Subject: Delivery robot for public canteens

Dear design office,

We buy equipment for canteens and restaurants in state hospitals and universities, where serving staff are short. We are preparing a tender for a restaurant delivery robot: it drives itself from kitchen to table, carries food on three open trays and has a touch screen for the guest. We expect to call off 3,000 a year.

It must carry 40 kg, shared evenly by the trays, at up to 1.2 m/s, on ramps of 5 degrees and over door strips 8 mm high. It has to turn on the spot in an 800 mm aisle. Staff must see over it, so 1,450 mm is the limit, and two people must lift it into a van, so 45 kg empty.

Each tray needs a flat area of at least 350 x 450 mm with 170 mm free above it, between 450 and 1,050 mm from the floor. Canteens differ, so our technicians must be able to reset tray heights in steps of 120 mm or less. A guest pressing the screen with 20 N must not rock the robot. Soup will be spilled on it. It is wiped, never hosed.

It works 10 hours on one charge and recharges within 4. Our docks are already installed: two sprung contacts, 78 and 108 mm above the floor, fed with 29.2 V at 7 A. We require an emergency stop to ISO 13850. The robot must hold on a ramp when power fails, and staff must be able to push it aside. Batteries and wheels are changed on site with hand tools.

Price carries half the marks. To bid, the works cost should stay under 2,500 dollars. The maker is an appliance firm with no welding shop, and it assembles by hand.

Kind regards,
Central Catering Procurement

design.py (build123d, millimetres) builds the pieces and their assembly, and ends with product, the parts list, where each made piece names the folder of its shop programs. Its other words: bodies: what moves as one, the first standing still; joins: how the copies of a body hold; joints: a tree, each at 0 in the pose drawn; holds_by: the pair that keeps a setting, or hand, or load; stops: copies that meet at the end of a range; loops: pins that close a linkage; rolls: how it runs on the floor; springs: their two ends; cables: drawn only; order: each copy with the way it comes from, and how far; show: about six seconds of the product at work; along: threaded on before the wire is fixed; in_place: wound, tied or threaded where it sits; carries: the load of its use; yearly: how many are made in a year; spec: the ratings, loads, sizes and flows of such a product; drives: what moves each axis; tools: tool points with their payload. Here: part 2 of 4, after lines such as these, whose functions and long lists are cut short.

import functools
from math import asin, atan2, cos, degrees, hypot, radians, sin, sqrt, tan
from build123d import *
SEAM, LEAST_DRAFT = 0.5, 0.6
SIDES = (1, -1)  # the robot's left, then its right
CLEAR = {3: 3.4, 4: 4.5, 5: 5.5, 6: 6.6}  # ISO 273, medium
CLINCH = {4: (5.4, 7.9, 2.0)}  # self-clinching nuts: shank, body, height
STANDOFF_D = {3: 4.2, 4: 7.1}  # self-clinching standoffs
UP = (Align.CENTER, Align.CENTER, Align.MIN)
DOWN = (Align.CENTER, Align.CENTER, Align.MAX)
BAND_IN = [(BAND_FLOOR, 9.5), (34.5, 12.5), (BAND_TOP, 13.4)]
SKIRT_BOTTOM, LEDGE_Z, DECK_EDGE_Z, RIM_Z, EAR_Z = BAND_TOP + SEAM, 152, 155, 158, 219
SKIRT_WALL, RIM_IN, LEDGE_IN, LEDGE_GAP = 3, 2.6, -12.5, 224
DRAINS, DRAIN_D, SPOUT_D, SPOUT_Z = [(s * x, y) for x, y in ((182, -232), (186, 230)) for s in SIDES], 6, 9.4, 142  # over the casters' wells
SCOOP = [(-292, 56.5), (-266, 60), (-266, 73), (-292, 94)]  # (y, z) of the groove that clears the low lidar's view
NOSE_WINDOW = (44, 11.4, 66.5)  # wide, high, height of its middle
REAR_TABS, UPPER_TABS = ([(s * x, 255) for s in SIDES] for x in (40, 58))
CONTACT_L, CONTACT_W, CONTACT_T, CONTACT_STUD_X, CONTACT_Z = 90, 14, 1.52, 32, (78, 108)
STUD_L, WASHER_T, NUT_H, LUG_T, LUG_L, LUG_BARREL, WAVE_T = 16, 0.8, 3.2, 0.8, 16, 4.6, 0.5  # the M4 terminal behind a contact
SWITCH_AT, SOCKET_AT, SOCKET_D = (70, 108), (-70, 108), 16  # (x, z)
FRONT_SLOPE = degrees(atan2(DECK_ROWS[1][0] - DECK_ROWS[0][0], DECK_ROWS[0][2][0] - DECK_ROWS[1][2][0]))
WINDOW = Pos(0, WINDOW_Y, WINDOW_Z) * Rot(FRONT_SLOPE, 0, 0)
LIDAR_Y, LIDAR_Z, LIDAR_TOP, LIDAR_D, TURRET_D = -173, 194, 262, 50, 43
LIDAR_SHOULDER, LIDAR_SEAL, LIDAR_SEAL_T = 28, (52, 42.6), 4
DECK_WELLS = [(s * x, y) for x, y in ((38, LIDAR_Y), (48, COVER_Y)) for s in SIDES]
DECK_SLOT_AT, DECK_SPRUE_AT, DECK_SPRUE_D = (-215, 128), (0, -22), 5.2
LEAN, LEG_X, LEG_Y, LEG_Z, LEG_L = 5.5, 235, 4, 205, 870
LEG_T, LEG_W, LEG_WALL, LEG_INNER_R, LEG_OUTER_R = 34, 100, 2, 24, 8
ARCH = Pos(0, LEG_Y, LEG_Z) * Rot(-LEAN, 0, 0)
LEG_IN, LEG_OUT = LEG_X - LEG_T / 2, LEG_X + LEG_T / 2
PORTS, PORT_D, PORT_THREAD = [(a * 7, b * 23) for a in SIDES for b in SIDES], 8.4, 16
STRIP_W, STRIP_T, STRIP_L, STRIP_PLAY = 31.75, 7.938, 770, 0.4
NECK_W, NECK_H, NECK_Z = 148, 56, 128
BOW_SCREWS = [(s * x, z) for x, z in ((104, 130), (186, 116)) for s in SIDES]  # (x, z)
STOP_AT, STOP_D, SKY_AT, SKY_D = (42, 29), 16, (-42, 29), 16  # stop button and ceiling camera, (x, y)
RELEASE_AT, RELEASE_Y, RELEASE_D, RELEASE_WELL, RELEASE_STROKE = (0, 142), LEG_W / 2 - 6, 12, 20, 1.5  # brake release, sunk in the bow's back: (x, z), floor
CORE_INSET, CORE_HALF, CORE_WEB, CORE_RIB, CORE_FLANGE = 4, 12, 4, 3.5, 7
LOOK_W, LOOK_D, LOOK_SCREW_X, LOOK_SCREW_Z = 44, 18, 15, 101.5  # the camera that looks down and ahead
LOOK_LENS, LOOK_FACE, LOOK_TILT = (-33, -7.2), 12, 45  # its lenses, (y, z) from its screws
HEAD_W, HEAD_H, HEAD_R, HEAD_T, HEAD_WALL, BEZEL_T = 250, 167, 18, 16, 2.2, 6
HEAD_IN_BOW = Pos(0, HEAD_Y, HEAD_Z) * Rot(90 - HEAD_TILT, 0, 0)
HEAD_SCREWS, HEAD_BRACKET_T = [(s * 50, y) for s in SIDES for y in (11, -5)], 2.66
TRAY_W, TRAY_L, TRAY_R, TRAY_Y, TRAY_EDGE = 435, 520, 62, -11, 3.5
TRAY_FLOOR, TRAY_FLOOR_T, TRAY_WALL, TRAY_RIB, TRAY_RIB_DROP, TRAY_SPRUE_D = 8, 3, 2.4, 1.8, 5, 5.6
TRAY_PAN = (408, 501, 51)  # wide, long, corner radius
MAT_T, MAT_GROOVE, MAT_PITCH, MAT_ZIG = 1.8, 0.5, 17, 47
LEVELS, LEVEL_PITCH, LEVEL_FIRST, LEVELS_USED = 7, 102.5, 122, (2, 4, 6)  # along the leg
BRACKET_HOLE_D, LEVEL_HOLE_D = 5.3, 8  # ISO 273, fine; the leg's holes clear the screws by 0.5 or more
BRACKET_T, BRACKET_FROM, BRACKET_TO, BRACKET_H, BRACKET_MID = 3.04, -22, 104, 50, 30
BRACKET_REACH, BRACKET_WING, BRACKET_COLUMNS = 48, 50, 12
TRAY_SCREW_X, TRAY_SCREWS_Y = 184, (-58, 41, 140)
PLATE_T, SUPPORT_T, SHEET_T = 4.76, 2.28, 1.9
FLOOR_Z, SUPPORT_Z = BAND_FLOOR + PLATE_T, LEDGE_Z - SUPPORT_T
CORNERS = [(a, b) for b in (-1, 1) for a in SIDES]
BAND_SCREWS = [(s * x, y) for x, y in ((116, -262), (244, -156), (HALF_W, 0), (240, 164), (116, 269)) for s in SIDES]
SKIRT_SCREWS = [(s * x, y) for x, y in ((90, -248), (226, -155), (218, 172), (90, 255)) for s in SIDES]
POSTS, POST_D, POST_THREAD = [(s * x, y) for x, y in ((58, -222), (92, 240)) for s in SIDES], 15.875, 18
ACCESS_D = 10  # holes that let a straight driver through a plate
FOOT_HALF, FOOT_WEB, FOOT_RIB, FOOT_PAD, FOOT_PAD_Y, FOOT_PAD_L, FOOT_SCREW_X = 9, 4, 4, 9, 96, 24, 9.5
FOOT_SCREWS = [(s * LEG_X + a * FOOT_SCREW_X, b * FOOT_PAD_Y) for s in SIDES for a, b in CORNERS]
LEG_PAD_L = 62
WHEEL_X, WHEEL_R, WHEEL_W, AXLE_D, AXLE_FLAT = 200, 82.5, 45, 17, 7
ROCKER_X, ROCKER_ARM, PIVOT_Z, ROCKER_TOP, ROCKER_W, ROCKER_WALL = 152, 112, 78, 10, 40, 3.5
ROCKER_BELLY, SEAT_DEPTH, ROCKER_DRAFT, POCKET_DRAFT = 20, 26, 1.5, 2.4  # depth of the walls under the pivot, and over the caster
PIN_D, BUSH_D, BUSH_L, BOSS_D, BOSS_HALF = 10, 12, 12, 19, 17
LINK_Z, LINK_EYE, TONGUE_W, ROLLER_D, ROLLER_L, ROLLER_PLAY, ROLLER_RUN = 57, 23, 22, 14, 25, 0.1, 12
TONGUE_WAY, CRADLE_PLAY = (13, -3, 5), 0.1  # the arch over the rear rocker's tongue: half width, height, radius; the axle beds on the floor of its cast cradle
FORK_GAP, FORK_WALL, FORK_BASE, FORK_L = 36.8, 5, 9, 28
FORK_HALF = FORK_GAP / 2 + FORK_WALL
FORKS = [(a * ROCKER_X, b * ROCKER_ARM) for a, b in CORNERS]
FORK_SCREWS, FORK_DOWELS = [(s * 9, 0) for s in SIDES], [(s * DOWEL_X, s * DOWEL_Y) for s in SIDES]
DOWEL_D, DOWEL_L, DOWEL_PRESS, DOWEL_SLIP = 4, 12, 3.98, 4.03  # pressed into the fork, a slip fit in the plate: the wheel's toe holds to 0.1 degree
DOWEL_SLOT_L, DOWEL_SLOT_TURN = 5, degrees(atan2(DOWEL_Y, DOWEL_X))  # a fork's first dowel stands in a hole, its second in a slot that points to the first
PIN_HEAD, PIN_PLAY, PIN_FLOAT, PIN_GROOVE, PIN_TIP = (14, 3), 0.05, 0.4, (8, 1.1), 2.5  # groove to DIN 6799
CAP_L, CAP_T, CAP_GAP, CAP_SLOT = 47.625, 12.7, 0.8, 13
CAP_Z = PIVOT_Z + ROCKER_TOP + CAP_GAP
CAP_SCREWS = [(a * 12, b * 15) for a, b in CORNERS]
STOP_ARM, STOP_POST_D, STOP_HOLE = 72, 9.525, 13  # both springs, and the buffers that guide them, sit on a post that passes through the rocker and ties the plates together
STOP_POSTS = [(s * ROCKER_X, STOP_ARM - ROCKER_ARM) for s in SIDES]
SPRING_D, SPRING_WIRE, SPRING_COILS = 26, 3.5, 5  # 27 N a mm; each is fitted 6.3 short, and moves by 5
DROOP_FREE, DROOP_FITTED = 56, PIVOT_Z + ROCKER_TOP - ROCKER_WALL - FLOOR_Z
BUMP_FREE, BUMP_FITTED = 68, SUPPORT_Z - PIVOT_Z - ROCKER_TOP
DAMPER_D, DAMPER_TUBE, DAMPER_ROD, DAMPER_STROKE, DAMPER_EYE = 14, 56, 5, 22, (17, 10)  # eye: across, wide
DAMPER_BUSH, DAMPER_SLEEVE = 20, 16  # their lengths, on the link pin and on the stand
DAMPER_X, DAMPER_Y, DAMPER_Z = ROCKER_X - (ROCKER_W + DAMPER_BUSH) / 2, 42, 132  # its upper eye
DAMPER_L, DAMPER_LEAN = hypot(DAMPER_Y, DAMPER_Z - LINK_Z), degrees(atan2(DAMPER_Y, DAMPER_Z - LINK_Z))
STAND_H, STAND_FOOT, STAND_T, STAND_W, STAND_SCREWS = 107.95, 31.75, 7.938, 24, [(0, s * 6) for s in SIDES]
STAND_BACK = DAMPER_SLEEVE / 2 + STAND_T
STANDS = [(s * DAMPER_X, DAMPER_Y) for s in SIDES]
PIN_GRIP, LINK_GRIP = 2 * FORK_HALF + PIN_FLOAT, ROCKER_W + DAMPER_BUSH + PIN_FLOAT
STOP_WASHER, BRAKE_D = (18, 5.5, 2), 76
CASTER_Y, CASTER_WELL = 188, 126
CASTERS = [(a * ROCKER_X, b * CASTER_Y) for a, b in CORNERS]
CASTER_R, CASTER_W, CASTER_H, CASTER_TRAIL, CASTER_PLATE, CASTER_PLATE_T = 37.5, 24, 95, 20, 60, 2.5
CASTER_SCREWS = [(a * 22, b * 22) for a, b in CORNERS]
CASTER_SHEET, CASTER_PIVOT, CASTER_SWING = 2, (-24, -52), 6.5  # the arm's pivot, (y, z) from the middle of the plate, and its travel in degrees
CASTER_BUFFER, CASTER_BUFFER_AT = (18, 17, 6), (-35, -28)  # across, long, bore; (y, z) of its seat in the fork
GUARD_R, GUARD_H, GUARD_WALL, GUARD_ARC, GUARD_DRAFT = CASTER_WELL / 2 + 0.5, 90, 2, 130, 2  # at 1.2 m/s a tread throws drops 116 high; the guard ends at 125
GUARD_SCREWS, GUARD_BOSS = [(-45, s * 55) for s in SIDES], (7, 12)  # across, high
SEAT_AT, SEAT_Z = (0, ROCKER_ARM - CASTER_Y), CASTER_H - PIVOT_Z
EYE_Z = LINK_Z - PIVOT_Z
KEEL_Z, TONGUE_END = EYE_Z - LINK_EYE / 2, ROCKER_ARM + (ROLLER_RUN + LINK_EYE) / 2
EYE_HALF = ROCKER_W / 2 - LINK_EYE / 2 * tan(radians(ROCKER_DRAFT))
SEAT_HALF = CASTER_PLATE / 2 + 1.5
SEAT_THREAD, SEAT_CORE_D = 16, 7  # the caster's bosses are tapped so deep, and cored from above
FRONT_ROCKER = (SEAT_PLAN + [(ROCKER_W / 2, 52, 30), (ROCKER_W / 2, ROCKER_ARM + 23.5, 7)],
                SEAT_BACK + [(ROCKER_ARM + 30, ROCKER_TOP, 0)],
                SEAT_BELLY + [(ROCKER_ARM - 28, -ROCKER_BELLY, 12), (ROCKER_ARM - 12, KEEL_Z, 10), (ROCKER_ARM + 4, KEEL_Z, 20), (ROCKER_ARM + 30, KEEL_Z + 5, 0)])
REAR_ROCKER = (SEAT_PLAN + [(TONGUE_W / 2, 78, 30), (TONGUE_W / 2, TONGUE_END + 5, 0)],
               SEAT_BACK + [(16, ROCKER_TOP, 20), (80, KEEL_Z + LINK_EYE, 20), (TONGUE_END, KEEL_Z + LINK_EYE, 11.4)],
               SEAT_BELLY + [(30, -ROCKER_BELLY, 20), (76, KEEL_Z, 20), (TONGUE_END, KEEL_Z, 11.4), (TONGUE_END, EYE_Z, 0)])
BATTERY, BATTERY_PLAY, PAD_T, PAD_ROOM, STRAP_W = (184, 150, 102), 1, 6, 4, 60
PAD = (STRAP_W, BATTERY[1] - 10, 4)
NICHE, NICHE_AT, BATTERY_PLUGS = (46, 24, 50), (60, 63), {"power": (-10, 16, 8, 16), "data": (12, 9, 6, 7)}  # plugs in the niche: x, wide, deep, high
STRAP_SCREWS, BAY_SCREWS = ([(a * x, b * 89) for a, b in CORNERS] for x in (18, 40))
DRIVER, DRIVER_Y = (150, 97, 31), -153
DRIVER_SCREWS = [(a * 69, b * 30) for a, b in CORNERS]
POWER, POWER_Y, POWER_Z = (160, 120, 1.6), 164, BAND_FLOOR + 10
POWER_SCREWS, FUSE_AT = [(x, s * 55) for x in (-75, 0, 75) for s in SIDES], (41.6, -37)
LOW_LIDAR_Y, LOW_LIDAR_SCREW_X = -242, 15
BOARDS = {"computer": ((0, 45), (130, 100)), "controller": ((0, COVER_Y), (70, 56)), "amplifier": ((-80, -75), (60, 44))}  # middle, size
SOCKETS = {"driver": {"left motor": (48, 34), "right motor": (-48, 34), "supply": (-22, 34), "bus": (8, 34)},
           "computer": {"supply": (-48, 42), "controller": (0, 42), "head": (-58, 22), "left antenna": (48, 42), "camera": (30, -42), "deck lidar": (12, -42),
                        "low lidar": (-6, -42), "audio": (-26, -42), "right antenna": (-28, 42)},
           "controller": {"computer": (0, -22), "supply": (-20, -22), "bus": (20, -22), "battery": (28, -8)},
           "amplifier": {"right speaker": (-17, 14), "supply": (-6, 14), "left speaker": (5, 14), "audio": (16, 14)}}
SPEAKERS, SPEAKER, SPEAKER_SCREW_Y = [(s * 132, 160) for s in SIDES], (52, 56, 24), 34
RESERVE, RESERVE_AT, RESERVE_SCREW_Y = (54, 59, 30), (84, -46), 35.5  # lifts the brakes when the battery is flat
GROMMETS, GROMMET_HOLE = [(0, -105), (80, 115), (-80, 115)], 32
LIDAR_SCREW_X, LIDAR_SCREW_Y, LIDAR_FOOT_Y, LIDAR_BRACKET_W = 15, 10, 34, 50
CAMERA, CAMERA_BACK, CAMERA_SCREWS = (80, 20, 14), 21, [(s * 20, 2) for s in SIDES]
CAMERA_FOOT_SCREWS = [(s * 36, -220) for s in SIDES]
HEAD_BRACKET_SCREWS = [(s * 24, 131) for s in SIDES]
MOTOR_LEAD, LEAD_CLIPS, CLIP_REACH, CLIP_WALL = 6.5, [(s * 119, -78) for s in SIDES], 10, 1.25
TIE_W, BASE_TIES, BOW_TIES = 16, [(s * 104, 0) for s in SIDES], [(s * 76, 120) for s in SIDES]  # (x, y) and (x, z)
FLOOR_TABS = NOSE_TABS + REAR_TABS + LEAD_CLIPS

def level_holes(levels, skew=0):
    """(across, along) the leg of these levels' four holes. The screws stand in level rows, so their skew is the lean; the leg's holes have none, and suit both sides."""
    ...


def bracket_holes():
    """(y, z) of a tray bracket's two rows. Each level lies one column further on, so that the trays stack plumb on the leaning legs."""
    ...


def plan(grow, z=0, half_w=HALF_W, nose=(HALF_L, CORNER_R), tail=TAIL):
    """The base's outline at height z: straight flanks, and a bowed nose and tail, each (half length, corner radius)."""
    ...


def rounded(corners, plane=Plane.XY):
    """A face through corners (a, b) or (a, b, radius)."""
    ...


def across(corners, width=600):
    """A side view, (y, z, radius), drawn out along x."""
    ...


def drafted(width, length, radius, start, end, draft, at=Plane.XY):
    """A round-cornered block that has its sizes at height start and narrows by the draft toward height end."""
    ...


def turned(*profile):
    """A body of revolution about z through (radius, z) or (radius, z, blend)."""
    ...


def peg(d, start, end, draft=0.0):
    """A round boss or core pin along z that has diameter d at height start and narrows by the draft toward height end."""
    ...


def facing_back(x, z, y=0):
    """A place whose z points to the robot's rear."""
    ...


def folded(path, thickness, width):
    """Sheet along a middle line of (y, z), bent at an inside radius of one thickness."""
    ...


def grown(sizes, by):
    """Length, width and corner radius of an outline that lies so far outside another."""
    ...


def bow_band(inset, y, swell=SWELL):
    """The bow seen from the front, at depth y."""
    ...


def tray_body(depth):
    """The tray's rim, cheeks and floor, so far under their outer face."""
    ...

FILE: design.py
def bracket_notch():
    """Where the bracket's pierced tab shows in the cheek."""
    a, b = BRACKET_FROM - 1, BRACKET_TO + 1
    with BuildPart() as notch:
        extrude(rounded([(a - 1, -1), (b + 1, -1), (b, BRACKET_H + 1, 6), (a, BRACKET_H + 1, 10.5)], Plane.YZ.offset(TRAY_W / 2 - 5)), 10, dir=(1, 0, 0))
        mirror(about=Plane.YZ)
    return notch.part


def make_tray():
    under = TRAY_FLOOR - TRAY_FLOOR_T
    field_w, field_l = 2 * (LEG_IN - BRACKET_REACH) - 10, 450
    with BuildPart() as apron:  # the step under the rim, which hides the ribs and stops short of the brackets
        add(drafted(*TRAY_PAN, under + 0.5, -TRAY_RIB_DROP, 1))
        add(drafted(*grown(TRAY_PAN, -TRAY_RIB), under + 0.5, -TRAY_RIB_DROP, -1), mode=Mode.SUBTRACT)
        with Locations((0, (BRACKET_FROM + BRACKET_TO) / 2)):
            add(drafted(TRAY_W, BRACKET_TO - BRACKET_FROM + 2 * BRACKET_WING, 0, under + 0.5, -TRAY_RIB_DROP, -10), mode=Mode.SUBTRACT)
    with BuildPart() as tray:
        add(tray_body(0))
        with BuildPart(mode=Mode.SUBTRACT):
            add(tray_body(TRAY_WALL))
            add(drafted(TRAY_PAN[0], TRAY_PAN[1], TRAY_PAN[2], under, under + 1, -45), mode=Mode.SUBTRACT)
        add(bracket_notch(), mode=Mode.SUBTRACT)
        add(apron.part)
        with GridLocations(0, field_l / 10, 1, 11):  # ribs
            add(drafted(field_w + 6, TRAY_RIB, 0, under + 0.5, -TRAY_RIB_DROP, 1))
        with GridLocations(field_w / 4, 0, 5, 1):
            add(drafted(TRAY_RIB, field_l + 6, 0, under + 0.5, -TRAY_RIB_DROP, 1))
        with GridLocations(0, field_l / 10, 1, 11):  # their ends bear on the brackets
            add(drafted(TRAY_PAN[0] - 15.5, TRAY_RIB, 0, under + 0.5, 0, 1))
        add(peg(TRAY_SPRUE_D, -TRAY_RIB_DROP, under + 0.5, -1))  # root of the sprue
        with Locations([(s * TRAY_SCREW_X, y) for s in SIDES for y in TRAY_SCREWS_Y]):
            add(peg(6.4, 0, under + 0.5, -1))
            add(peg(2.3, 0, TRAY_FLOOR - 1, 0.5), mode=Mode.SUBTRACT)
    return tray.part


def make_tray_mat():
    wide, long, corner = TRAY_PAN
    zigzag = [(MAT_ZIG / 2 * (-1) ** k, MAT_ZIG * (k - 5)) for k in range(11)]
    with BuildSketch() as border:
        RectangleRounded(wide - 25, long - 35, corner - 12.5)
        RectangleRounded(wide - 31, long - 41, corner - 15.5, mode=Mode.SUBTRACT)
    with BuildPart() as mat:
        add(drafted(wide - 1, long - 1, corner - SEAM, 0, MAT_T, 0))
        with BuildSketch(Plane.XY.offset(MAT_T)):  # herringbone grip
            with GridLocations(MAT_PITCH, 0, 25, 1):
                Polygon([(x + 1.5, y) for x, y in zigzag] + [(x - 1.5, y) for x, y in zigzag[::-1]], align=None)
            RectangleRounded(wide - 28, long - 38, corner - 14, mode=Mode.INTERSECT)
            add(border.sketch)
        extrude(amount=-MAT_GROOVE, mode=Mode.SUBTRACT)
    return mat.part


def make_tray_bracket_left():
    """x runs to the tray's rear, y inward from the leg."""
    t, root = BRACKET_T, 3 * BRACKET_T
    a, b = BRACKET_FROM, BRACKET_TO
    with BuildPart() as bracket:
        add(folded(tray_bracket_path(), t, 400))
        extrude(rounded([(a, -1), (b, -1), (b, root + 4, 3), (b + BRACKET_WING, root + 14, 6), (b + BRACKET_WING, BRACKET_REACH, 6), (a - BRACKET_WING, BRACKET_REACH, 6),
                         (a - BRACKET_WING, root + 14, 6), (a, root + 4, 3)]), 2 * BRACKET_H, both=True, mode=Mode.INTERSECT)
        fillet(bracket.edges().filter_by(Axis.Y).group_by(Axis.Z)[-1], 9)
        with Locations([facing_back(y, z) for y, z in bracket_holes()]):
            Cylinder(BRACKET_HOLE_D / 2, t, align=UP, mode=Mode.SUBTRACT)
        with Locations([(y, LEG_IN - TRAY_SCREW_X) for y in TRAY_SCREWS_Y]):
            Hole(CLEAR[3] / 2, t)
    return bracket.part


def make_tray_bracket_right():
    with BuildPart() as bracket:
        mirror(make_tray_bracket_left(), Plane.YZ)
    return bracket.part


def tray_bracket_path():
    return [(BRACKET_T / 2, BRACKET_H), (BRACKET_T / 2, -BRACKET_T / 2), (BRACKET_REACH, -BRACKET_T / 2)]


# ---------------------------------------------------------------- Frame

def around(places, pattern):
    return [(x + a, y + b) for x, y in places for a, b in pattern]


def board_screws(*names):
    return [(x + a * (w / 2 - 4), y + b * (d / 2 - 4)) for (x, y), (w, d) in map(BOARDS.get, names or BOARDS) for a, b in CORNERS]


def plate_tapped():
    """The bottom plate's M4 threads."""
    return BAND_SCREWS + STRAP_SCREWS + BAY_SCREWS + around([(0, DRIVER_Y)], DRIVER_SCREWS)


def lidar_foot_screws():
    return [(a * LIDAR_SCREW_X, LIDAR_Y + b * LIDAR_FOOT_Y) for a, b in CORNERS]


def speaker_screws():
    return around(SPEAKERS, [(0, s * SPEAKER_SCREW_Y) for s in SIDES])


def reserve_screws():
    return around([RESERVE_AT], [(0, s * RESERVE_SCREW_Y) for s in SIDES])


def support_nuts():
    return SKIRT_SCREWS + DECK_WELLS + lidar_foot_screws() + CAMERA_FOOT_SCREWS + speaker_screws() + reserve_screws()


def guard_screws():
    return [(x + a * u, y + v) for (x, y), (a, _) in zip(CASTERS, CORNERS) for u, v in GUARD_SCREWS]


def access_holes():
    """Where a driver passes the support plate. Those behind the axle lie over the power board and the terminals, and are plugged."""
    screws_below = FLOOR_TABS + around([(0, DRIVER_Y)], DRIVER_SCREWS) + around([(0, POWER_Y)], POWER_SCREWS)
    return [(x, y) for x, y in screws_below if all(hypot(x - a, y - b) > GROMMET_HOLE / 2 for a, b in GROMMETS)]


def make_bottom_plate():
    holes = [(4, plate_tapped()), (CLEAR[6], POSTS + FOOT_SCREWS + around(FORKS, FORK_SCREWS)), (DOWEL_SLIP, around(FORKS, FORK_DOWELS[:1])),
             (CLEAR[5], STOP_POSTS + around(STANDS, STAND_SCREWS)), (STANDOFF_D[4], FLOOR_TABS), (ACCESS_D, UPPER_TABS), (STANDOFF_D[3], around([(0, POWER_Y)], POWER_SCREWS)),
             (CLEAR[4], [(s * LOW_LIDAR_SCREW_X, LOW_LIDAR_Y) for s in SIDES] + guard_screws()), (CASTER_WELL, CASTERS)]
    with BuildPart() as plate:
        with BuildSketch():
            add(plan(BAND_IN[0][1] - 1))
            with GridLocations(2 * WHEEL_X - 3, 0, 2, 1):
                RectangleRounded(WHEEL_W + 12, 2 * WHEEL_R - 7, 8, mode=Mode.SUBTRACT)
            RectangleRounded(BATTERY[0] + 8, BATTERY[1] + 3, 1.5, mode=Mode.SUBTRACT)  # the battery leaves downward
            with Locations((0, 240)), GridLocations(10, 0, 6, 1):  # air inlet
                SlotOverall(26, 5, rotation=90, mode=Mode.SUBTRACT)
            with Locations(around(FORKS, FORK_DOWELS[1:])):
                SlotOverall(DOWEL_SLOT_L, DOWEL_SLIP, rotation=DOWEL_SLOT_TURN, mode=Mode.SUBTRACT)
            for d, places in holes:
                with Locations(places):
                    Circle(d / 2, mode=Mode.SUBTRACT)
        extrude(amount=PLATE_T)
    return plate.part


def make_support_plate():
    holes = [(CLINCH[4][0], support_nuts()), (CLEAR[6], POSTS + FOOT_SCREWS), (CLEAR[5], STOP_POSTS), (STANDOFF_D[3], board_screws()),
             (ACCESS_D, access_holes()), (GROMMET_HOLE, GROMMETS), (40, SPEAKERS), (8, [DECK_SPRUE_AT]), (SPOUT_D + 1.6, DRAINS),
             (STANDOFF_D[4], UPPER_TABS), (5, around(BASE_TIES, [(s * (TIE_W / 2 + 1.5), 0) for s in SIDES]))]
    with BuildPart() as plate:
        with BuildSketch():
            add(plan(RIM_IN))
            with GridLocations(2 * WHEEL_X + 60, 0, 2, 1):
                RectangleRounded(WHEEL_W + 75, 2 * WHEEL_R + 3, 4, mode=Mode.SUBTRACT)
            with GridLocations(2 * ROCKER_X, 0, 2, 1):  # axle cap and motor leave upward
                RectangleRounded(ROCKER_W + 16, CAP_L + 3, 6, mode=Mode.SUBTRACT)
            with Locations(CASTERS[:2]), GridLocations(12, 0, 4, 1):  # air ways, with only the front casters and the floor below them
                SlotOverall(36, 6, rotation=90, mode=Mode.SUBTRACT)
            for d, places in holes:
                with Locations(places):
                    Circle(d / 2, mode=Mode.SUBTRACT)
        extrude(amount=SUPPORT_T)
    return plate.part


def pillar(d, screw):
    """A bar from plate to plate, tapped at both ends."""
    length = SUPPORT_Z - FLOOR_Z
    with BuildPart() as post:
        Cylinder(d / 2, length, align=UP)
        chamfer(post.edges().filter_by(GeomType.CIRCLE), 0.5)
        with Locations((0, 0, 0), (0, 0, length)):
            Cylinder(screw / 2, 2 * POST_THREAD, mode=Mode.SUBTRACT)
    return post.part


def make_post():
    return pillar(POST_D, 6)


def make_stop_post():
    return pillar(STOP_POST_D, 5)


def rocker_body(lines, wall=0.0):
    """A rocker's outside, or the room so far inside it, which is open below. Both narrow upward from the parting along the belly."""
    side, back, belly = lines
    slope = tan(radians(POCKET_DRAFT if wall else ROCKER_DRAFT))
    plans = []
    for z in (KEEL_Z - 1, SEAT_Z + SEAT_DEPTH + 1):
        inset = wall + (z - KEEL_Z) * slope
        half = [(x - inset, min(max(y, side[0][1] + inset), side[-1][1] - inset), r and r - wall) for x, y, r in side]
        plans.append(rounded(half + [(-x, *rest) for x, *rest in half[::-1]], Plane.XY.offset(z)))
    with BuildPart() as body:
        loft(plans, ruled=True)
        roof = [(y - wall / 3, z - wall, r) for y, z, r in back]
        add(across(roof + ([(roof[k][0], KEEL_Z - 2) for k in (-1, 0)] if wall else belly[::-1])), mode=Mode.INTERSECT)
    return body.part


def trough(y, z, radius, top, width, flare=4):
    """A round-bottomed groove along x that widens up to the height top."""
    spread = (top - z) * tan(radians(flare))
    with BuildPart() as groove:
        with BuildSketch(Plane.YZ):
            with BuildLine():
                ThreePointArc((y - radius, z), (y, z - radius), (y + radius, z))
                Polyline((y + radius, z), (y + radius + spread, top), (y - radius - spread, top), (y - radius, z))
            make_face()
        extrude(amount=width / 2, both=True)
    return groove.part


def axle_cradle(wall=0.0):
    return trough(ROCKER_ARM, WHEEL_R - PIVOT_Z + CRADLE_PLAY / 2, (AXLE_D + CRADLE_PLAY) / 2 + wall, ROCKER_TOP, ROCKER_W + 2)


def tongue_way():
    """The rear rocker reaches the roller through this arch in the end wall. The side walls keep their depth under the axle cap's screws."""
    half, top, radius = TONGUE_WAY
    side = [(half + 1, KEEL_Z - 1), (half, top, radius)]
    with BuildPart() as way:
        extrude(rounded(side + [(-x, *rest) for x, *rest in side[::-1]], Plane.XZ.offset(-TONGUE_END)), 10, dir=(0, 1, 0))
    return way.part


def stop_hole():
    return Pos(0, STOP_ARM) * peg(STOP_HOLE, ROCKER_TOP - ROCKER_WALL, ROCKER_TOP, -6)


def rocker_pocket(lines):
    """The room in a rocker, less the pivot's tube, the caster's bosses and a rib on each side of the pivot."""
    roof = SEAT_Z + SEAT_DEPTH
    with BuildPart() as pocket:
        add(rocker_body(lines, ROCKER_WALL))
        add(trough(0, 0, BOSS_D / 2, roof, ROCKER_W), mode=Mode.SUBTRACT)
        with Locations((0, 48)):
            add(drafted(ROCKER_W, 2.4, 0, 2 - ROCKER_BELLY, ROCKER_TOP, -2), mode=Mode.SUBTRACT)
        with Locations(SEAT_AT):
            add(drafted(2 * SEAT_HALF, 2.6, 0, SEAT_Z, roof, -3), mode=Mode.SUBTRACT)
            with Locations(CASTER_SCREWS):
                add(peg(11, SEAT_Z, roof, -3), mode=Mode.SUBTRACT)
    return pocket.part


def flanks(half, y=0, z=0):
    """A place on each side of a rocker, whose z points outward."""
    return [Pos(s * half, y, z) * Rot(0, s * 90, 0) for s in SIDES]


def seat_cores():
    return [Pos(x, y) * peg(SEAT_CORE_D, SEAT_Z + SEAT_THREAD, SEAT_Z + SEAT_DEPTH, -3) for x, y in around([SEAT_AT], CASTER_SCREWS)]


def rocker_shell(lines, pocket):
    with BuildPart() as shell:
        add(rocker_body(lines))
        with Locations(flanks(BOSS_HALF)):
            add(peg(BOSS_D, 0, -2, -3))
        add([pocket, *seat_cores()], mode=Mode.SUBTRACT)
    return shell.part


def rocker_casting():
    with BuildPart() as pocket:
        add(rocker_pocket(FRONT_ROCKER))
        add(axle_cradle(ROCKER_WALL), mode=Mode.SUBTRACT)
        with Locations((0, ROCKER_ARM)):
            with Locations(CAP_SCREWS):
                add(peg(11, -3, ROCKER_TOP, -3), mode=Mode.SUBTRACT)
            with GridLocations(ROCKER_W, 0, 2, 1):  # cheeks of the link pin
                add(drafted(ROCKER_W - ROLLER_L - 2.6, 18, 2, KEEL_Z - 1, 0, -2), mode=Mode.SUBTRACT)
    with BuildPart() as rocker:
        add(rocker_shell(FRONT_ROCKER, pocket.part))
        add([axle_cradle(), stop_hole(), tongue_way()], mode=Mode.SUBTRACT)
    return rocker.part

def rear_rocker_casting():
    root = 2 * ROCKER_ARM - TONGUE_END
    with BuildPart() as pocket:
        add(rocker_pocket(REAR_ROCKER))
        add(across([(root + 1.2, KEEL_Z - 3), (root - 0.8, 0), (TONGUE_END + 9, 0), (TONGUE_END + 9, KEEL_Z - 3)]), mode=Mode.SUBTRACT)
    return rocker_shell(REAR_ROCKER, pocket.part)


def bored(casting):
    """A rocker with its bush seat reamed and its caster's holes tapped."""
    with BuildPart() as rocker:
        add(casting)
        with Locations(flanks(BOSS_HALF)):
            CounterSinkHole(BUSH_D / 2, BUSH_D / 2 + 0.5, BOSS_HALF, 90)
        with Locations(around([SEAT_AT], CASTER_SCREWS)):
            Hole(2.5)
    return rocker.part


def make_rocker():
    with BuildPart() as rocker:
        add(bored(rocker_casting()))
        with Locations(around([(0, ROCKER_ARM)], CAP_SCREWS)):
            Cylinder(3, 2 * ROCKER_TOP, mode=Mode.SUBTRACT)
        with Locations(flanks(EYE_HALF, ROCKER_ARM, EYE_Z)):
            CounterSinkHole(PIN_D / 2, PIN_D / 2 + 0.5, EYE_HALF, 90)
    return rocker.part


def make_rear_rocker():
    with BuildPart() as rocker:
        add(bored(rear_rocker_casting()))
        with BuildSketch(Plane.YZ), Locations((ROCKER_ARM, EYE_Z)):
            SlotCenterToCenter(ROLLER_RUN, ROLLER_D + ROLLER_PLAY)
        extrude(amount=TONGUE_W, both=True, mode=Mode.SUBTRACT)
    return rocker.part


def make_axle_cap():
    with BuildPart() as cap:
        Box(ROCKER_W, CAP_L, CAP_T, align=UP)
        Box(ROCKER_W, CAP_SLOT, WHEEL_R + AXLE_FLAT - CAP_Z, align=UP, mode=Mode.SUBTRACT)  # bears on the axle's flat
        with Locations(CAP_SCREWS):
            Hole(CLEAR[6] / 2)
    return cap.part


def pivot_fork_section():
    high = PIVOT_Z - FLOOR_Z + 12
    side = [(FORK_HALF, 0, 1), (FORK_HALF, high, 1.5), (FORK_GAP / 2, high, 1.5), (FORK_GAP / 2, FORK_BASE, 3)]
    return rounded(side + [(-x, z, r) for x, z, r in side[::-1]], Plane.XZ)


def make_pivot_fork():
    with BuildPart() as fork:
        extrude(pivot_fork_section(), FORK_L / 2, both=True)
        with Locations(flanks(FORK_HALF, 0, PIVOT_Z - FLOOR_Z)):
            CounterSinkHole(PIN_D / 2, PIN_D / 2 + 0.5, FORK_WALL, 90)
        with Locations(FORK_SCREWS):
            Hole(3, FORK_BASE)
        with Locations(FORK_DOWELS):
            Hole(DOWEL_PRESS / 2, FORK_BASE)
    return fork.part


def pin_profile(grip):
    """(radius, z) of a headed pin with a groove for its clip, from the head's underside at z = 0 to the tip."""
    r, (groove_d, groove_w), (head_d, head_h) = (PIN_D - PIN_PLAY) / 2, PIN_GROOVE, PIN_HEAD
    tip = grip + groove_w + PIN_TIP
    return [(0, -head_h), (head_d / 2, -head_h), (head_d / 2, 0), (r, 0), (r, grip), (groove_d / 2, grip), (groove_d / 2, grip + groove_w),
            (r, grip + groove_w), (r, tip - 0.8), (r - 0.8, tip), (0, tip)]


def make_pivot_pin():
    return turned(*pin_profile(PIN_GRIP))


def make_link_pin():
    """Carries the roller and the damper's lower eye. Its head lies between rocker and motor, so it stays in even without its clip."""
    return turned(*pin_profile(LINK_GRIP))


def make_droop_spring():
    return ring(SPRING_D, SPRING_D - 2 * SPRING_WIRE, 0, DROOP_FITTED)


def make_bump_spring():
    return ring(SPRING_D, SPRING_D - 2 * SPRING_WIRE, 0, BUMP_FITTED)


def make_damper_stand():
    """An angle whose foot lies under the damper; x points inward."""
    with BuildPart() as stand:
        with BuildSketch(Plane.XZ), Locations((-STAND_BACK, 0)):
            Rectangle(STAND_T, STAND_H, align=Align.MIN)
            Rectangle(STAND_FOOT, STAND_T, align=Align.MIN)
        extrude(amount=STAND_W / 2, both=True)
        with Locations(STAND_SCREWS):
            Hole(2.5, STAND_T)
        with Locations(Pos(-DAMPER_SLEEVE / 2, 0, DAMPER_Z - FLOOR_Z) * Rot(0, 90, 0)):
            Hole(2.5, STAND_T)
    return stand.part


def guard_cone(wall):
    return peg(2 * (GUARD_R + wall), 0, GUARD_H, GUARD_DRAFT)


def make_wheel_guard():
    """A splash wall round the inner side of a caster's well. Its origin lies on the swivel's axis, and x points outward."""
    boss_d, boss_h = GUARD_BOSS
    with BuildPart() as guard:
        add(guard_cone(GUARD_WALL))
        for x, y in GUARD_SCREWS:
            with Locations(Pos(x, y) * Rot(0, 0, degrees(atan2(y, x)))):
                add(peg(boss_d, 0, boss_h, 1))
                with Locations((-5, 0)):
                    add(drafted(6, 1.8, 0, 0, boss_h - 1, 1))
                add(peg(2.8, 0, boss_h - 1.5, 0.5), mode=Mode.SUBTRACT)
        add(guard_cone(0), mode=Mode.SUBTRACT)
        for s in SIDES:
            split(bisect_by=Plane(Rot(0, 0, s * GUARD_ARC / 2) * Rot(-s * (90 + GUARD_DRAFT), 0, 0)))
    return guard.part


def ring(outer, inner, start, end):
    return turned((inner / 2, start), (outer / 2, start), (outer / 2, end), (inner / 2, end))


def bolt_pad(width, length, thickness):
    """A flange under z = 0, parted at x = 0 and drafted at its ends and its back. It has its thickness where the screw heads bear."""
    root, tip = (thickness + (run - 12) * tan(radians(LEAST_DRAFT)) for run in (width / 2, 0))
    side = [(width / 2, 0.8 - length / 2, 2), (width / 2, length / 2 - 0.8, 2), (0, length / 2)]
    with BuildPart() as pad:
        extrude(rounded(side + [(-x, -y, *r) for x, y, *r in side]), root, dir=(0, 0, -1))
        extrude(rounded([(-width / 2, 0), (width / 2, 0), (width / 2, -tip), (0, -root), (-width / 2, -tip)], Plane.XZ), length, both=True, mode=Mode.INTERSECT)
    return pad.part


def foot_pads():
    """Place, length and thickness of an arch foot's flanges: on the bottom plate, under the support plate, under the leg."""
    return ([(Pos(0, s * FOOT_PAD_Y, FLOOR_Z) * Rot(180, 0, 0), FOOT_PAD_L, FOOT_PAD) for s in SIDES]
            + [(Pos(0, s * FOOT_PAD_Y, SUPPORT_Z), FOOT_PAD_L, FOOT_PAD) for s in SIDES] + [(ARCH, LEG_PAD_L, CORE_FLANGE)])


def arch_foot_casting():
    """A ribbed web that stands outside the wheel and carries the leg over it."""
    edge, inner, low, high = FOOT_PAD_Y + FOOT_PAD_L / 2 + 1, FOOT_PAD_Y - FOOT_PAD_L / 2 + 1, FLOOR_Z + 2, SUPPORT_Z - 2
    crown = [(ARCH * Pos(0, s * (LEG_PAD_L / 2 - 1), -2)).position for s in SIDES]
    side = [[(s * 50, 96, 25), (s * inner, low + 8), (s * inner, low), (s * edge, low), (s * edge, high), (s * 76, high), (p.Y + s * 6, p.Z - 14), (p.Y, p.Z)] for s, p in zip(SIDES, crown)]
    ribs = [((s * (edge - 4), low), (s * (edge - 4), high)) for s in SIDES] + [((s * (inner + 1), low + 3), (p.Y + s * 0.5, p.Z)) for s, p in zip(SIDES, crown)]
    ribs.append((behind(ARCH, 0, 106), behind(ARCH, 0, 2)))
    with BuildPart() as foot:
        for s in SIDES:
            extrude(rounded(side[0] + side[1][::-1], Plane.YZ), FOOT_WEB / 2, dir=(s, 0, 0))
            for (y0, z0), (y1, z1) in ribs:
                at = Plane((0, (y0 + y1) / 2, (z0 + z1) / 2), (0, y1 - y0, z1 - z0), (s, 0, 0))
                add(drafted(hypot(y1 - y0, z1 - z0), FOOT_RIB, 0, 0, FOOT_HALF, 3, at))
        for at, length, thickness in foot_pads():
            with Locations(at):
                add(bolt_pad(LEG_T - 2, length, thickness))
    return foot.part


def make_arch_foot():
    with BuildPart() as foot:
        add(arch_foot_casting())
        with Locations([at * Pos(s * FOOT_SCREW_X, 0) for at, *_ in foot_pads()[:4] for s in SIDES]):
            Cylinder(3, FOOT_PAD, align=DOWN, mode=Mode.SUBTRACT)
        with Locations([ARCH * Pos(*port) for port in PORTS]):
            Cylinder(CLEAR[5] / 2, CORE_FLANGE, align=DOWN, mode=Mode.SUBTRACT)
    return foot.part


def make_nut_strip():
    """Its higher column of holes goes to the rear in both legs."""
    with BuildPart() as strip:
        Box(STRIP_T, STRIP_W, STRIP_L, align=UP)
        with Locations([Pos(0, v, z) * Rot(0, 90, 0) for v, z in level_holes(range(LEVELS), LEAN)]):
            Hole(2.5, STRIP_T)
    return strip.part


def crossbar_casting():
    """An I-beam inside the bow, which ties the legs together and carries the head."""
    with BuildPart() as channel:
        loft([bow_band(CORE_INSET + CORE_RIB + 0.6, CORE_WEB / 2, 0), bow_band(CORE_INSET + CORE_RIB, CORE_HALF, 0)], ruled=True)
        fillet(channel.faces().sort_by(Axis.Y)[0].edges().filter_by(lambda e: e.center().Z > 0), 2.5)
    with BuildPart() as bar:
        loft([bow_band(CORE_INSET, 0, 0), bow_band(CORE_INSET + 0.4, CORE_HALF, 0)], ruled=True)
        add(channel.part, mode=Mode.SUBTRACT)
        split(bisect_by=Plane.XY.offset(2))
        mirror(about=Plane.XZ)
        with Locations([Pos(s * LEG_X, 0) * Rot(180, 0, 90) for s in SIDES]):
            add(bolt_pad(LEG_PAD_L - 2, LEG_T - 2 * CORE_INSET + 2, CORE_FLANGE))
        with Locations((0, 0, LOOK_SCREW_Z + 1.5)):  # lug of the camera that looks down
            Box(LOOK_W, CORE_WEB, 13)
        with Locations([facing_back(x, z) for x, z in HEAD_BRACKET_SCREWS]):
            add(peg(10, 0, 7, 3))
        for (x, z), d in [(at, 12.8) for at in BOW_SCREWS] + [(at, 8) for at in BOW_TIES] + [((0, NECK_Z), 20)]:
            with Locations(facing_back(x, z)):
                add(turned((0, -3), (d / 2 + 0.3, -3), (d / 2, 0), (d / 2 + 0.3, 3), (0, 3)), mode=Mode.SUBTRACT)
    return bar.part


def make_crossbar():
    with BuildPart() as bar:
        add(crossbar_casting())
        with Locations(around([(s * LEG_X, 0) for s in SIDES], PORTS)):
            Cylinder(CLEAR[5] / 2, CORE_FLANGE, align=UP, mode=Mode.SUBTRACT)
        with Locations([facing_back(x, z) for x, z in HEAD_BRACKET_SCREWS]):
            Hole(2, 7)
        with Locations([facing_back(s * LOOK_SCREW_X, LOOK_SCREW_Z) for s in SIDES]):
            Hole(CLEAR[3] / 2, CORE_WEB)
    return bar.part


def behind(place, along, depth):
    """(y, z) of a point that lies so far up a slanted place and so deep behind it."""
    point = (place * Pos(0, along, -depth)).position
    return point.Y, point.Z


def head_bracket_path():
    (y, z), top = (behind(HEAD_IN_BOW, along, HEAD_T + HEAD_BRACKET_T / 2) for along in (-20.5, 19))
    web = -(CORE_WEB + HEAD_BRACKET_T) / 2
    return [(web, z + 26), (web, z), (y, z), top]


def make_head_bracket():
    with BuildPart() as bracket:
        add(folded(head_bracket_path(), HEAD_BRACKET_T, 122))
        with Locations((0, -70, NECK_Z)):  # leaves two arms, with the cable and the driver's way between them
            add(drafted(70, 70, 5, -30, 30, 0), mode=Mode.SUBTRACT)
        with Locations(facing_back(0, NECK_Z + 8)):  # cable way
            add(drafted(22, 30, 5, -6, 0, 0), mode=Mode.SUBTRACT)
        with Locations([facing_back(x, z) for x, z in HEAD_BRACKET_SCREWS]):
            Hole(CLEAR[4] / 2, 5)
        with Locations([HEAD_IN_BOW * Pos(x, y, -HEAD_T) for x, y in HEAD_SCREWS]):
            Hole(CLINCH[4][0] / 2, 3)
    return bracket.part


def hat_path(half, high, foot):
    """Middle line of a hat section that stands on z = 0: half its inside width, its outside height, and where its feet end."""
    side = [(half + SHEET_T / 2, high - SHEET_T / 2), (half + SHEET_T / 2, SHEET_T / 2), (foot, SHEET_T / 2)]
    return [(-y, z) for y, z in side[::-1]] + side


def lidar_bracket_path():
    return hat_path(LIDAR_FOOT_Y - 12, LIDAR_Z - LEDGE_Z, LIDAR_FOOT_Y + 6)


def make_lidar_bracket():
    with BuildPart() as bracket:
        add(folded(lidar_bracket_path(), SHEET_T, LIDAR_BRACKET_W))
        with GridLocations(2 * LIDAR_SCREW_X, 2 * LIDAR_FOOT_Y, 2, 2):
            Hole(CLEAR[4] / 2)
        with GridLocations(2 * LIDAR_SCREW_X, 2 * LIDAR_SCREW_Y, 2, 2):
            Hole(CLEAR[3] / 2)
        Hole(7)  # cable way
    return bracket.part


def camera_bracket_path():
    y, z = behind(WINDOW, 10, CAMERA_BACK + SHEET_T / 2)
    low = LEDGE_Z + SHEET_T / 2
    return [(y, z), (y - (z - low) / tan(radians(FRONT_SLOPE)), low), (CAMERA_FOOT_SCREWS[0][1] + 6, low)]


def make_camera_bracket():
    with BuildPart() as bracket:
        add(folded(camera_bracket_path(), SHEET_T, CAMERA[0] + 8))
        with Locations([WINDOW * Pos(x, y, -CAMERA_BACK) for x, y in CAMERA_SCREWS]):
            Hole(CLEAR[3] / 2, 3)
        with Locations([(x, y, LEDGE_Z) for x, y in CAMERA_FOOT_SCREWS]):
            Hole(CLEAR[4] / 2, 3)
    return bracket.part


def battery_bay_path():
    y = (BATTERY[0] + SHEET_T) / 2 + BATTERY_PLAY
    return [(-y, 30), (-y, SHEET_T / 2), (y, SHEET_T / 2), (y, 30)]


def make_battery_bay():
    """Carries the battery and shuts the bottom plate's hatch from below. Its x runs along the robot."""
    with BuildPart() as bay:
        add(folded(battery_bay_path(), SHEET_T, BATTERY[1]))
        fillet(bay.edges().filter_by(Axis.Y).group_by(Axis.Z)[-1], 8)
        add(drafted(2 * BAY_SCREWS[-1][1] + 18, BATTERY[0] - 24, 5, 0, SHEET_T, 0))
        with Locations([(y, x) for x, y in BAY_SCREWS]):
            Hole(CLEAR[4] / 2)
    return bay.part


def battery_strap_path():
    return hat_path(BATTERY[1] / 2 + BATTERY_PLAY, BATTERY[2] + 2 * PAD_ROOM + SHEET_T - PLATE_T, STRAP_SCREWS[-1][1] + 8)


def make_battery_strap():
    with BuildPart() as strap:
        add(folded(battery_strap_path(), SHEET_T, STRAP_W))
        with Locations(STRAP_SCREWS):
            Hole(CLEAR[4] / 2)
    return strap.part


def make_battery_pad():
    return drafted(*PAD, 0, PAD_T, 0)


def make_dock_contact():
    with BuildPart() as contact:
        with BuildSketch():
            SlotOverall(CONTACT_L, CONTACT_W)
            with GridLocations(2 * CONTACT_STUD_X, 0, 2, 1):
                Circle(2, mode=Mode.SUBTRACT)  # for self-clinching M4 studs
        extrude(amount=CONTACT_T)
    return contact.part


def make_power_board():
    with BuildPart() as board:
        Box(*POWER, align=UP)
        with Locations(POWER_SCREWS):
            Hole(1.6)
        with Locations(FUSE_AT):  # peg of the ATO fuse holder
            Hole(1.2)
    return board.part


# ---------------------------------------------------------------- Bought units

def make_motor_stator():
    """Hollow axle, spider and 27-tooth core of the hub motor; z points out of the robot"""
    end, r = ROCKER_X - ROCKER_W / 2 - WHEEL_X, AXLE_D / 2
    with BuildPart() as stator:
        add(turned((4, end), (r - 0.5, end), (r, end + 0.5), (r, end + ROCKER_W), (11, end + ROCKER_W), (11, -24), (r, -24), (r, -10), (11, -10), (11, -9),
                   (42, -9), (42, 9), (BRAKE_D / 2 + 0.3, 9), (BRAKE_D / 2 + 0.3, -5), (11, -5), (11, 9), (r, 9), (r, 19), (0, 19), (0, -4), (4, -4)))
        with BuildSketch():
            with PolarLocations(48, 27):
                Rectangle(14, 4.5)
            with PolarLocations(55.7, 27):
                Rectangle(2.2, 10.5)
        extrude(amount=9, both=True)
        with Locations((-AXLE_FLAT - 2, 0, end)):
            Box(4, AXLE_D, ROCKER_W, align=UP, mode=Mode.SUBTRACT)
    return stator.part


def make_motor_winding():
    with BuildPart() as winding:
        with PolarLocations(48.5, 27):
            Box(11, 9.4, 25)
            Box(11, 4.5, 18, mode=Mode.SUBTRACT)
        add(ring(96, 90, -14, -12))
    return winding.part


def make_motor_encoder():
    with BuildPart() as encoder:
        add(ring(66, 44, -10.6, -9))
        with PolarLocations(27, 3, 0, 90), Locations((0, 0, -10.6)):
            Box(6, 8, 4, align=DOWN)
    return encoder.part


def make_motor_brake():
    return turned((11, -5), (BRAKE_D / 2, -5), (BRAKE_D / 2, 13.8), (22, 13.8), (22, 8), (11, 8))


def make_motor_rotor():
    half = WHEEL_W / 2
    return turned((0, half - 0.5), (22, half - 0.5), (28, 19), (60, 19), (64, half - 0.5), (68, half - 0.5), (68, 20), (65, 20), (65, -17), (60.5, -17), (60.5, 16),
                  (21, 16), (21, 9), (17.5, 9), (17.5, 19), (14, 19), (14, 20), (0, 20))


def make_motor_magnets():
    with BuildPart() as magnets:
        add(ring(121, 115.4, -10, 10))
        with PolarLocations(58.2, 30):
            Box(3, 1, 20, mode=Mode.SUBTRACT)
    return magnets.part


def make_motor_cover():
    with BuildPart() as cover:
        add(turned((9, -22), (22, -22), (28, -19.5), (63, -19.5), (64, -22), (68, -22), (68, -20), (65, -20), (65, -17), (21, -17), (21, -10), (17.5, -10), (17.5, -20),
                   (14, -20), (14, -20.6), (9, -20.6)))
        with PolarLocations(58, 6):
            add(peg(7, -19.5, -22, 15))
    return cover.part


def make_tyre():
    half = WHEEL_W / 2
    side = [(65, 20), (68, 20), (68, half), (WHEEL_R, half, 9), (WHEEL_R, 8), (WHEEL_R - 2, 7.5), (WHEEL_R - 2, 5.5), (WHEEL_R, 5)]
    with BuildPart() as tyre:
        add(turned(*side, *[(r, -z, *blend) for r, z, *blend in side[::-1]]))
        with Locations((0, 0, 17), (0, 0, -17)), PolarLocations(WHEEL_R, 24, 7.5):
            Box(5, 3, 12, mode=Mode.SUBTRACT)
    return tyre.part


def make_caster_plate():
    with BuildPart() as plate:
        add(drafted(CASTER_PLATE, CASTER_PLATE, 8, 0, -CASTER_PLATE_T, 0))
        add(turned((0, -1), (20, -1), (20, -7), (5, -7), (5, -13.2), (8, -13.2), (8, -15), (0, -15)))  # upper race and king pin
        with Locations(CASTER_SCREWS):
            Hole(CLEAR[5] / 2)
    return plate.part


def make_caster_fork():
    (y, z), front, inside = CASTER_PIVOT, CASTER_BUFFER_AT[0], CASTER_W + 2.2 + 2 * CASTER_SHEET
    with BuildPart() as fork:
        add(across([(front - CASTER_SHEET, -10, 3), (14, -10), (y + 5, z - 7, 6), (front - CASTER_SHEET, z - 7, 12)], inside + 2 * CASTER_SHEET))
        add(across([(front, -13), (20, -13), (20, z - 8), (front - 5, z - 8), (front - 5, z + 12), (front, z + 12)], inside), mode=Mode.SUBTRACT)
        add(ring(44, 10.1, -13.1, -7.05))
        Hole(5.05)
        with Locations((0, front + CASTER_BUFFER[1] + 1.5 * CASTER_SHEET, -13)):  # the stop against which the arm is preloaded
            Box(CASTER_BUFFER[0], CASTER_SHEET, 9, align=DOWN)
        with Locations(Pos(0, y, z) * Rot(0, 90, 0)):
            Cylinder(3, inside)
        with Locations(facing_back(0, *CASTER_BUFFER_AT[::-1])):  # the buffer's spigot
            Cylinder(CASTER_BUFFER[2] / 2, 10, align=UP)
    return fork.part


def make_caster_buffer():
    d, length, bore = CASTER_BUFFER
    return ring(d, bore, 0, length)


def make_caster_arm():
    (y, z), axle, seat = CASTER_PIVOT, CASTER_R - CASTER_H, CASTER_BUFFER_AT[0] + CASTER_BUFFER[1]
    inside, top = CASTER_W + 2, CASTER_BUFFER_AT[1] + 10
    with BuildPart() as arm:
        add(across([(seat, top), (seat + 4, top), (CASTER_TRAIL + 8, axle + 4, 7), (CASTER_TRAIL + 8, axle - 8, 7), (y - 6, z - 6, 5), (y - 6, z + 5, 5), (seat, z + 12)],
                   inside + 2 * CASTER_SHEET))
        Box(inside, 100, 200, mode=Mode.SUBTRACT)
        with Locations((0, seat + CASTER_SHEET / 2, top)):
            Box(inside, CASTER_SHEET, 20, align=DOWN)
        with Locations(Pos(0, CASTER_TRAIL, axle) * Rot(0, 90, 0)):
            Cylinder(4, CASTER_W + 10)
        with Locations(Pos(0, y, z) * Rot(0, 90, 0)):
            Hole(3.05)
    return arm.part


def make_caster_wheel():
    half = CASTER_W / 2
    side = [(4.05, half + 0.9), (8, half + 0.9), (9, half - 3), (CASTER_R - 9.5, half - 3), (CASTER_R - 8.5, half), (CASTER_R, half, 5)]
    return turned(*side, *[(r, -z, *blend) for r, z, *blend in side[::-1]])


def damper_eye(z):
    with BuildPart() as eye:
        with Locations(Pos(0, 0, z) * Rot(0, 90, 0)):
            Cylinder(DAMPER_EYE[0] / 2, DAMPER_EYE[1])
            Hole(PIN_D / 2)
    return eye.part


def make_damper_body():
    """Its origin lies in the upper eye, and the rod leaves toward -z."""
    r, bore = DAMPER_D / 2, DAMPER_ROD / 2 + 0.05
    with BuildPart() as body:
        add(damper_eye(0))
        add(turned((0, -7), (4, -7), (4, -10), (r, -10, 1.5), (r, -DAMPER_TUBE, 1), (bore, -DAMPER_TUBE), (bore, -14), (0, -14)))
    return body.part


def make_damper_rod():
    with BuildPart() as rod:
        add(damper_eye(-DAMPER_L))
        add(peg(DAMPER_ROD, 7 - DAMPER_L, DAMPER_STROKE - DAMPER_TUBE))
        with Locations(Pos(0, 0, -DAMPER_L) * Rot(0, 90, 0)):
            add(ring(ROLLER_D, PIN_D, -DAMPER_BUSH / 2, DAMPER_BUSH / 2))
    return rod.part


def make_damper_sleeve():
    """The upper eye swings on it."""
    r, neck = (PIN_D - PIN_PLAY) / 2, DAMPER_EYE[1] / 2 + 0.5
    side = [(2.55, DAMPER_SLEEVE / 2), (6.5, DAMPER_SLEEVE / 2), (6.5, neck), (r, neck)]
    return turned(*side, *[(x, -z) for x, z in side[::-1]])


def make_bush():
    r = (BUSH_D + 0.06) / 2  # pressed into a reamed seat
    return turned((PIN_D / 2, 1), (9, 1), (9, 0), (r, 0), (r, 1.5 - BUSH_L), (r - 0.3, 1 - BUSH_L), (PIN_D / 2, 1 - BUSH_L))


def make_ring_terminal():
    """DIN 46234, 4 - 2.5; its crimp barrel points to -x."""
    with BuildPart() as lug:
        Cylinder(4, LUG_T, align=UP)
        Box(LUG_L - 5, 3, LUG_T, align=(Align.MAX, Align.CENTER, Align.MIN))
        with Locations(Pos(-LUG_L, 0, LUG_BARREL / 2 - 0.2) * Rot(0, 90, 0)):
            Cylinder(LUG_BARREL / 2, 7, align=UP)
        Hole(2.15)
    return lug.part


def socket_block(width=12, depth=7, high=7):
    """A keyed wire-to-board socket with its plug."""
    with BuildPart() as block:
        Box(width, depth, high, align=UP)
        with Locations((0, depth / 2, 0)):
            Box(3, 2, high, align=UP)
    return block.part


def make_battery():
    """Its plugs stand in a niche, so that they pass the hatch within its outline."""
    with BuildPart() as battery:
        Box(*BATTERY, align=UP)
        fillet(battery.edges(), 4)
        with Locations((*NICHE_AT, BATTERY[2] - NICHE[2])):
            Box(*NICHE, align=UP, mode=Mode.SUBTRACT)
            for x, *sizes in BATTERY_PLUGS.values():
                with Locations((x, 0)):
                    add(socket_block(*sizes))
    return battery.part


def make_motor_driver():
    wide, deep, high = DRIVER
    with BuildPart() as driver:
        add(drafted(wide, deep, 3, 0, 3, 0))
        add(drafted(wide - 26, deep, 3, 3, high, 0))
        with Locations((0, -14, high)), GridLocations(8, 0, 14, 1):  # cooling fins
            Box(4, 60, 6, align=DOWN, mode=Mode.SUBTRACT)
        with Locations([(x, y, high) for x, y in SOCKETS["driver"].values()]):
            add(socket_block(16, 9))
        with Locations(DRIVER_SCREWS):
            Hole(CLEAR[4] / 2)
    return driver.part


def bought_board(name, chips):
    """A board with its sockets and its chips, (x, y, wide, deep, high)."""
    (x0, y0), size = BOARDS[name]
    with BuildPart() as board:
        add(drafted(*size, 3, 0, 1.6, 0))
        with Locations([(x - x0, y - y0) for x, y in board_screws(name)]):
            Hole(1.6)
        with Locations([(x, y, 1.6) for x, y in SOCKETS[name].values()]):
            add(socket_block(9, 6))
        for x, y, *chip in chips:
            with Locations((x, y, 1.6)):
                Box(*chip, align=UP)
    return board.part


def make_computer():
    return bought_board("computer", [(0, 0, 30, 30, 2), (-42, 0, 18, 30, 3), (42, 0, 18, 30, 4)])


def make_cooler():
    """The computer's finned sink with its fan."""
    with BuildPart() as cooler:
        Box(56, 56, 15, align=UP)
        with Locations((0, 0, 3)), GridLocations(6, 0, 9, 1):
            Box(4, 56, 12, align=UP, mode=Mode.SUBTRACT)
        add(drafted(50, 50, 4, 15, 25, 0))
        add(ring(47, 20, 15, 25), mode=Mode.SUBTRACT)
        with Locations((0, 0, 20)), PolarLocations(15.5, 7):
            Box(13, 9, 1, rotation=(35, 0, 0))
    return cooler.part


def make_controller():
    return bought_board("controller", [(0, 0, 9, 3.5, 10), (-18, 0, 12, 12, 1.6), (16, 0, 5, 5, 1.2)])  # USB-C service port, processor, inertial sensor


def make_amplifier():
    return bought_board("amplifier", [(0, -6, 22, 16, 10)])


def make_speaker():
    with BuildPart() as speaker:
        add(drafted(SPEAKER[0], SPEAKER[1], 8, 0, SPEAKER[2], 0))
        add(drafted(12, 2 * SPEAKER_SCREW_Y + 11, 5, 0, SHEET_T, 0))
        add(turned((0, 0), (19, 0), (7, 6), (0, 4)), mode=Mode.SUBTRACT)
        with GridLocations(0, 2 * SPEAKER_SCREW_Y, 1, 2):
            Hole(CLEAR[4] / 2)
    return speaker.part


def make_reserve_battery():
    """Eight small cells in two layers, in a case with a screw lug at each end."""
    wide, deep, high = RESERVE
    with BuildPart() as reserve:
        add(drafted(wide, deep, 5, 0, high, 0))
        add(drafted(12, 2 * RESERVE_SCREW_Y + 11, 5, 0, SHEET_T, 0))
        with GridLocations(0, 2 * RESERVE_SCREW_Y, 1, 2):
            Hole(CLEAR[4] / 2)
    return reserve.part


def make_deck_lidar():
    top, r, shoulder = LIDAR_TOP - LIDAR_Z, TURRET_D / 2, LIDAR_SHOULDER
    with BuildPart() as lidar:
        add(turned((0, 0), (LIDAR_D / 2, 0), (LIDAR_D / 2, shoulder), (r, shoulder), (r, top - 22), (r - 0.6, top - 21.5), (r - 0.6, top - 9.5), (r, top - 9), (r, top - 5),
                   (r - 4, top, 2), (0, top)))
        with GridLocations(2 * LIDAR_SCREW_X, 2 * LIDAR_SCREW_Y, 2, 2):
            Hole(1.5, 8)
    return lidar.part


def make_low_lidar():
    """The scoop lets it look 27 degrees down: it sees toes, and the floor from 0.11 m ahead of the nose."""
    wide, high, middle = NOSE_WINDOW
    with BuildPart() as lidar:
        add(drafted(wide + 6, 36, 3, 0, 44, 0))
        with Locations(facing_back(0, middle - FLOOR_Z)):
            add(drafted(wide - 1.4, high - 1.4, 1, -17, SCOOP[1][0] - LOW_LIDAR_Y, 0))
        with GridLocations(2 * LOW_LIDAR_SCREW_X, 0, 2, 1):
            Hole(2, 8)
    return lidar.part


def make_depth_camera():
    wide, high, deep = CAMERA
    with BuildPart() as camera:
        add(drafted(wide, high, 6, 0, deep, 0))
        with Locations((0, 0, deep)), GridLocations(24, 0, 3, 1):
            Hole(4, 1)
        with Locations(CAMERA_SCREWS):
            Hole(1.5, 8)
    return camera.part


def make_tray_camera():
    """Sees the top tray's front half and, over its lip, the floor from 1.3 to 2.7 m ahead. Its origin lies between its screws, on the crossbar's lug."""
    deep, lens = LOOK_D - CORE_WEB / 2, Pos(0, *LOOK_LENS) * Rot(180 - LOOK_TILT, 0, 0)
    brow, chin = (behind(lens, s * LOOK_FACE / 2, 0) for s in SIDES)
    with BuildPart() as camera:
        add(across([(0, 5.5), (-deep, 5.5), (-deep, brow[1]), brow, chin, (0, chin[1])], LOOK_W))
        with Locations(lens), GridLocations(11, 0, 3, 1):
            Hole(3.5, 1)
        with Locations([facing_back(s * LOOK_SCREW_X, 0) for s in SIDES]):
            Hole(1.5, 8)
    return camera.part


def make_ceiling_camera():
    return turned((0, -22), (SKY_D / 2, -22), (SKY_D / 2, 0), (12, 0), (11, 4, 1), (5, 4), (5, 3), (0, 3))


def make_stop_switch():
    return turned((0, -26), (STOP_D / 2, -26), (STOP_D / 2, 0), (11, 0), (11, 6), (4.05, 6), (4.05, 2), (5.05, 2), (5.05, -4), (0, -4))


def make_stop_button():
    return turned((0, 0), (5, 0), (5, 2), (4, 2), (4, 10), (15, 10), (15, 17, 3), (0, 19))

def make_release_switch():
    r = RELEASE_D / 2
    return turned((0, -18), (r, -18), (r, 0), (r + 1.5, 0), (r + 0.5, 1.5), (4.55, 1.5), (4.55, -2 - RELEASE_STROKE), (0, -2 - RELEASE_STROKE))


def make_release_button():
    return turned((0, -2), (4.5, -2), (4.5, 2.5, 0.8), (0, 2.5))


def make_charging_socket():
    return turned((0, -14), (SOCKET_D / 2, -14), (SOCKET_D / 2, 0), (9.5, 0), (9.5, 1.5), (6.3, 1.5), (6.3, -8), (0, -8))


def make_rocker_switch():
    with BuildPart() as switch:
        Box(21, 15, 2, align=UP)
        Box(19, 12.7, 11, align=DOWN)
        Box(7.8, 4.8, 17.1, align=DOWN)
        extrude(rounded([(-8.3, 2), (8.3, 2), (8.3, 5.1), (-8.3, 3.1)], Plane.XZ), 5, both=True)
    return switch.part


def make_grommet():
    r = GROMMET_HOLE / 2
    return turned((r - 2, -2), (r + 3, -2, 1), (r + 3, 0), (r, 0), (r, SUPPORT_T), (r + 3, SUPPORT_T), (r + 3, SUPPORT_T + 2, 1), (r - 2, SUPPORT_T + 2))


def make_access_plug():
    r = ACCESS_D / 2
    return turned((0, SUPPORT_T), (r - 1.5, SUPPORT_T), (r - 1.5, -1.5), (r, -1.5), (r + 1, 0), (r, 0), (r, SUPPORT_T), (r + 2, SUPPORT_T), (r + 2, SUPPORT_T + 1.5, 1), (0, SUPPORT_T + 1.5))


def make_lead_clip():
    """A P-clip; its screw stands at the origin."""
    outer = MOTOR_LEAD + 2 * CLIP_WALL
    with BuildPart() as clip:
        with Locations((-CLIP_REACH, 0)):
            Box(CLIP_REACH + 5, 9.5, 2 * CLIP_WALL, align=(Align.MIN, Align.CENTER, Align.MIN))
        with Locations(facing_back(-CLIP_REACH, outer / 2)):
            Cylinder(outer / 2, 9.5)
            Hole(MOTOR_LEAD / 2)
        Hole(CLEAR[4] / 2)
    return clip.part


def make_cable_tie(wide, high):
    """A loop in (y, z) whose inside stands on z = 0, with its lock."""
    with BuildPart() as tie:
        with BuildSketch(Plane.YZ):
            with Locations((0, -2.5)):
                Rectangle(5, 4)
            with Locations((0, high / 2)):
                RectangleRounded(wide + 2.2, high + 2.2, 1.1)
                Rectangle(wide, high, mode=Mode.SUBTRACT)
        extrude(amount=1.8, both=True)
    return tie.part


def make_flank_marker():
    with BuildPart() as marker:
        with BuildSketch():
            RegularPolygon(16, 6)
        extrude(amount=0.8)
    return marker.part
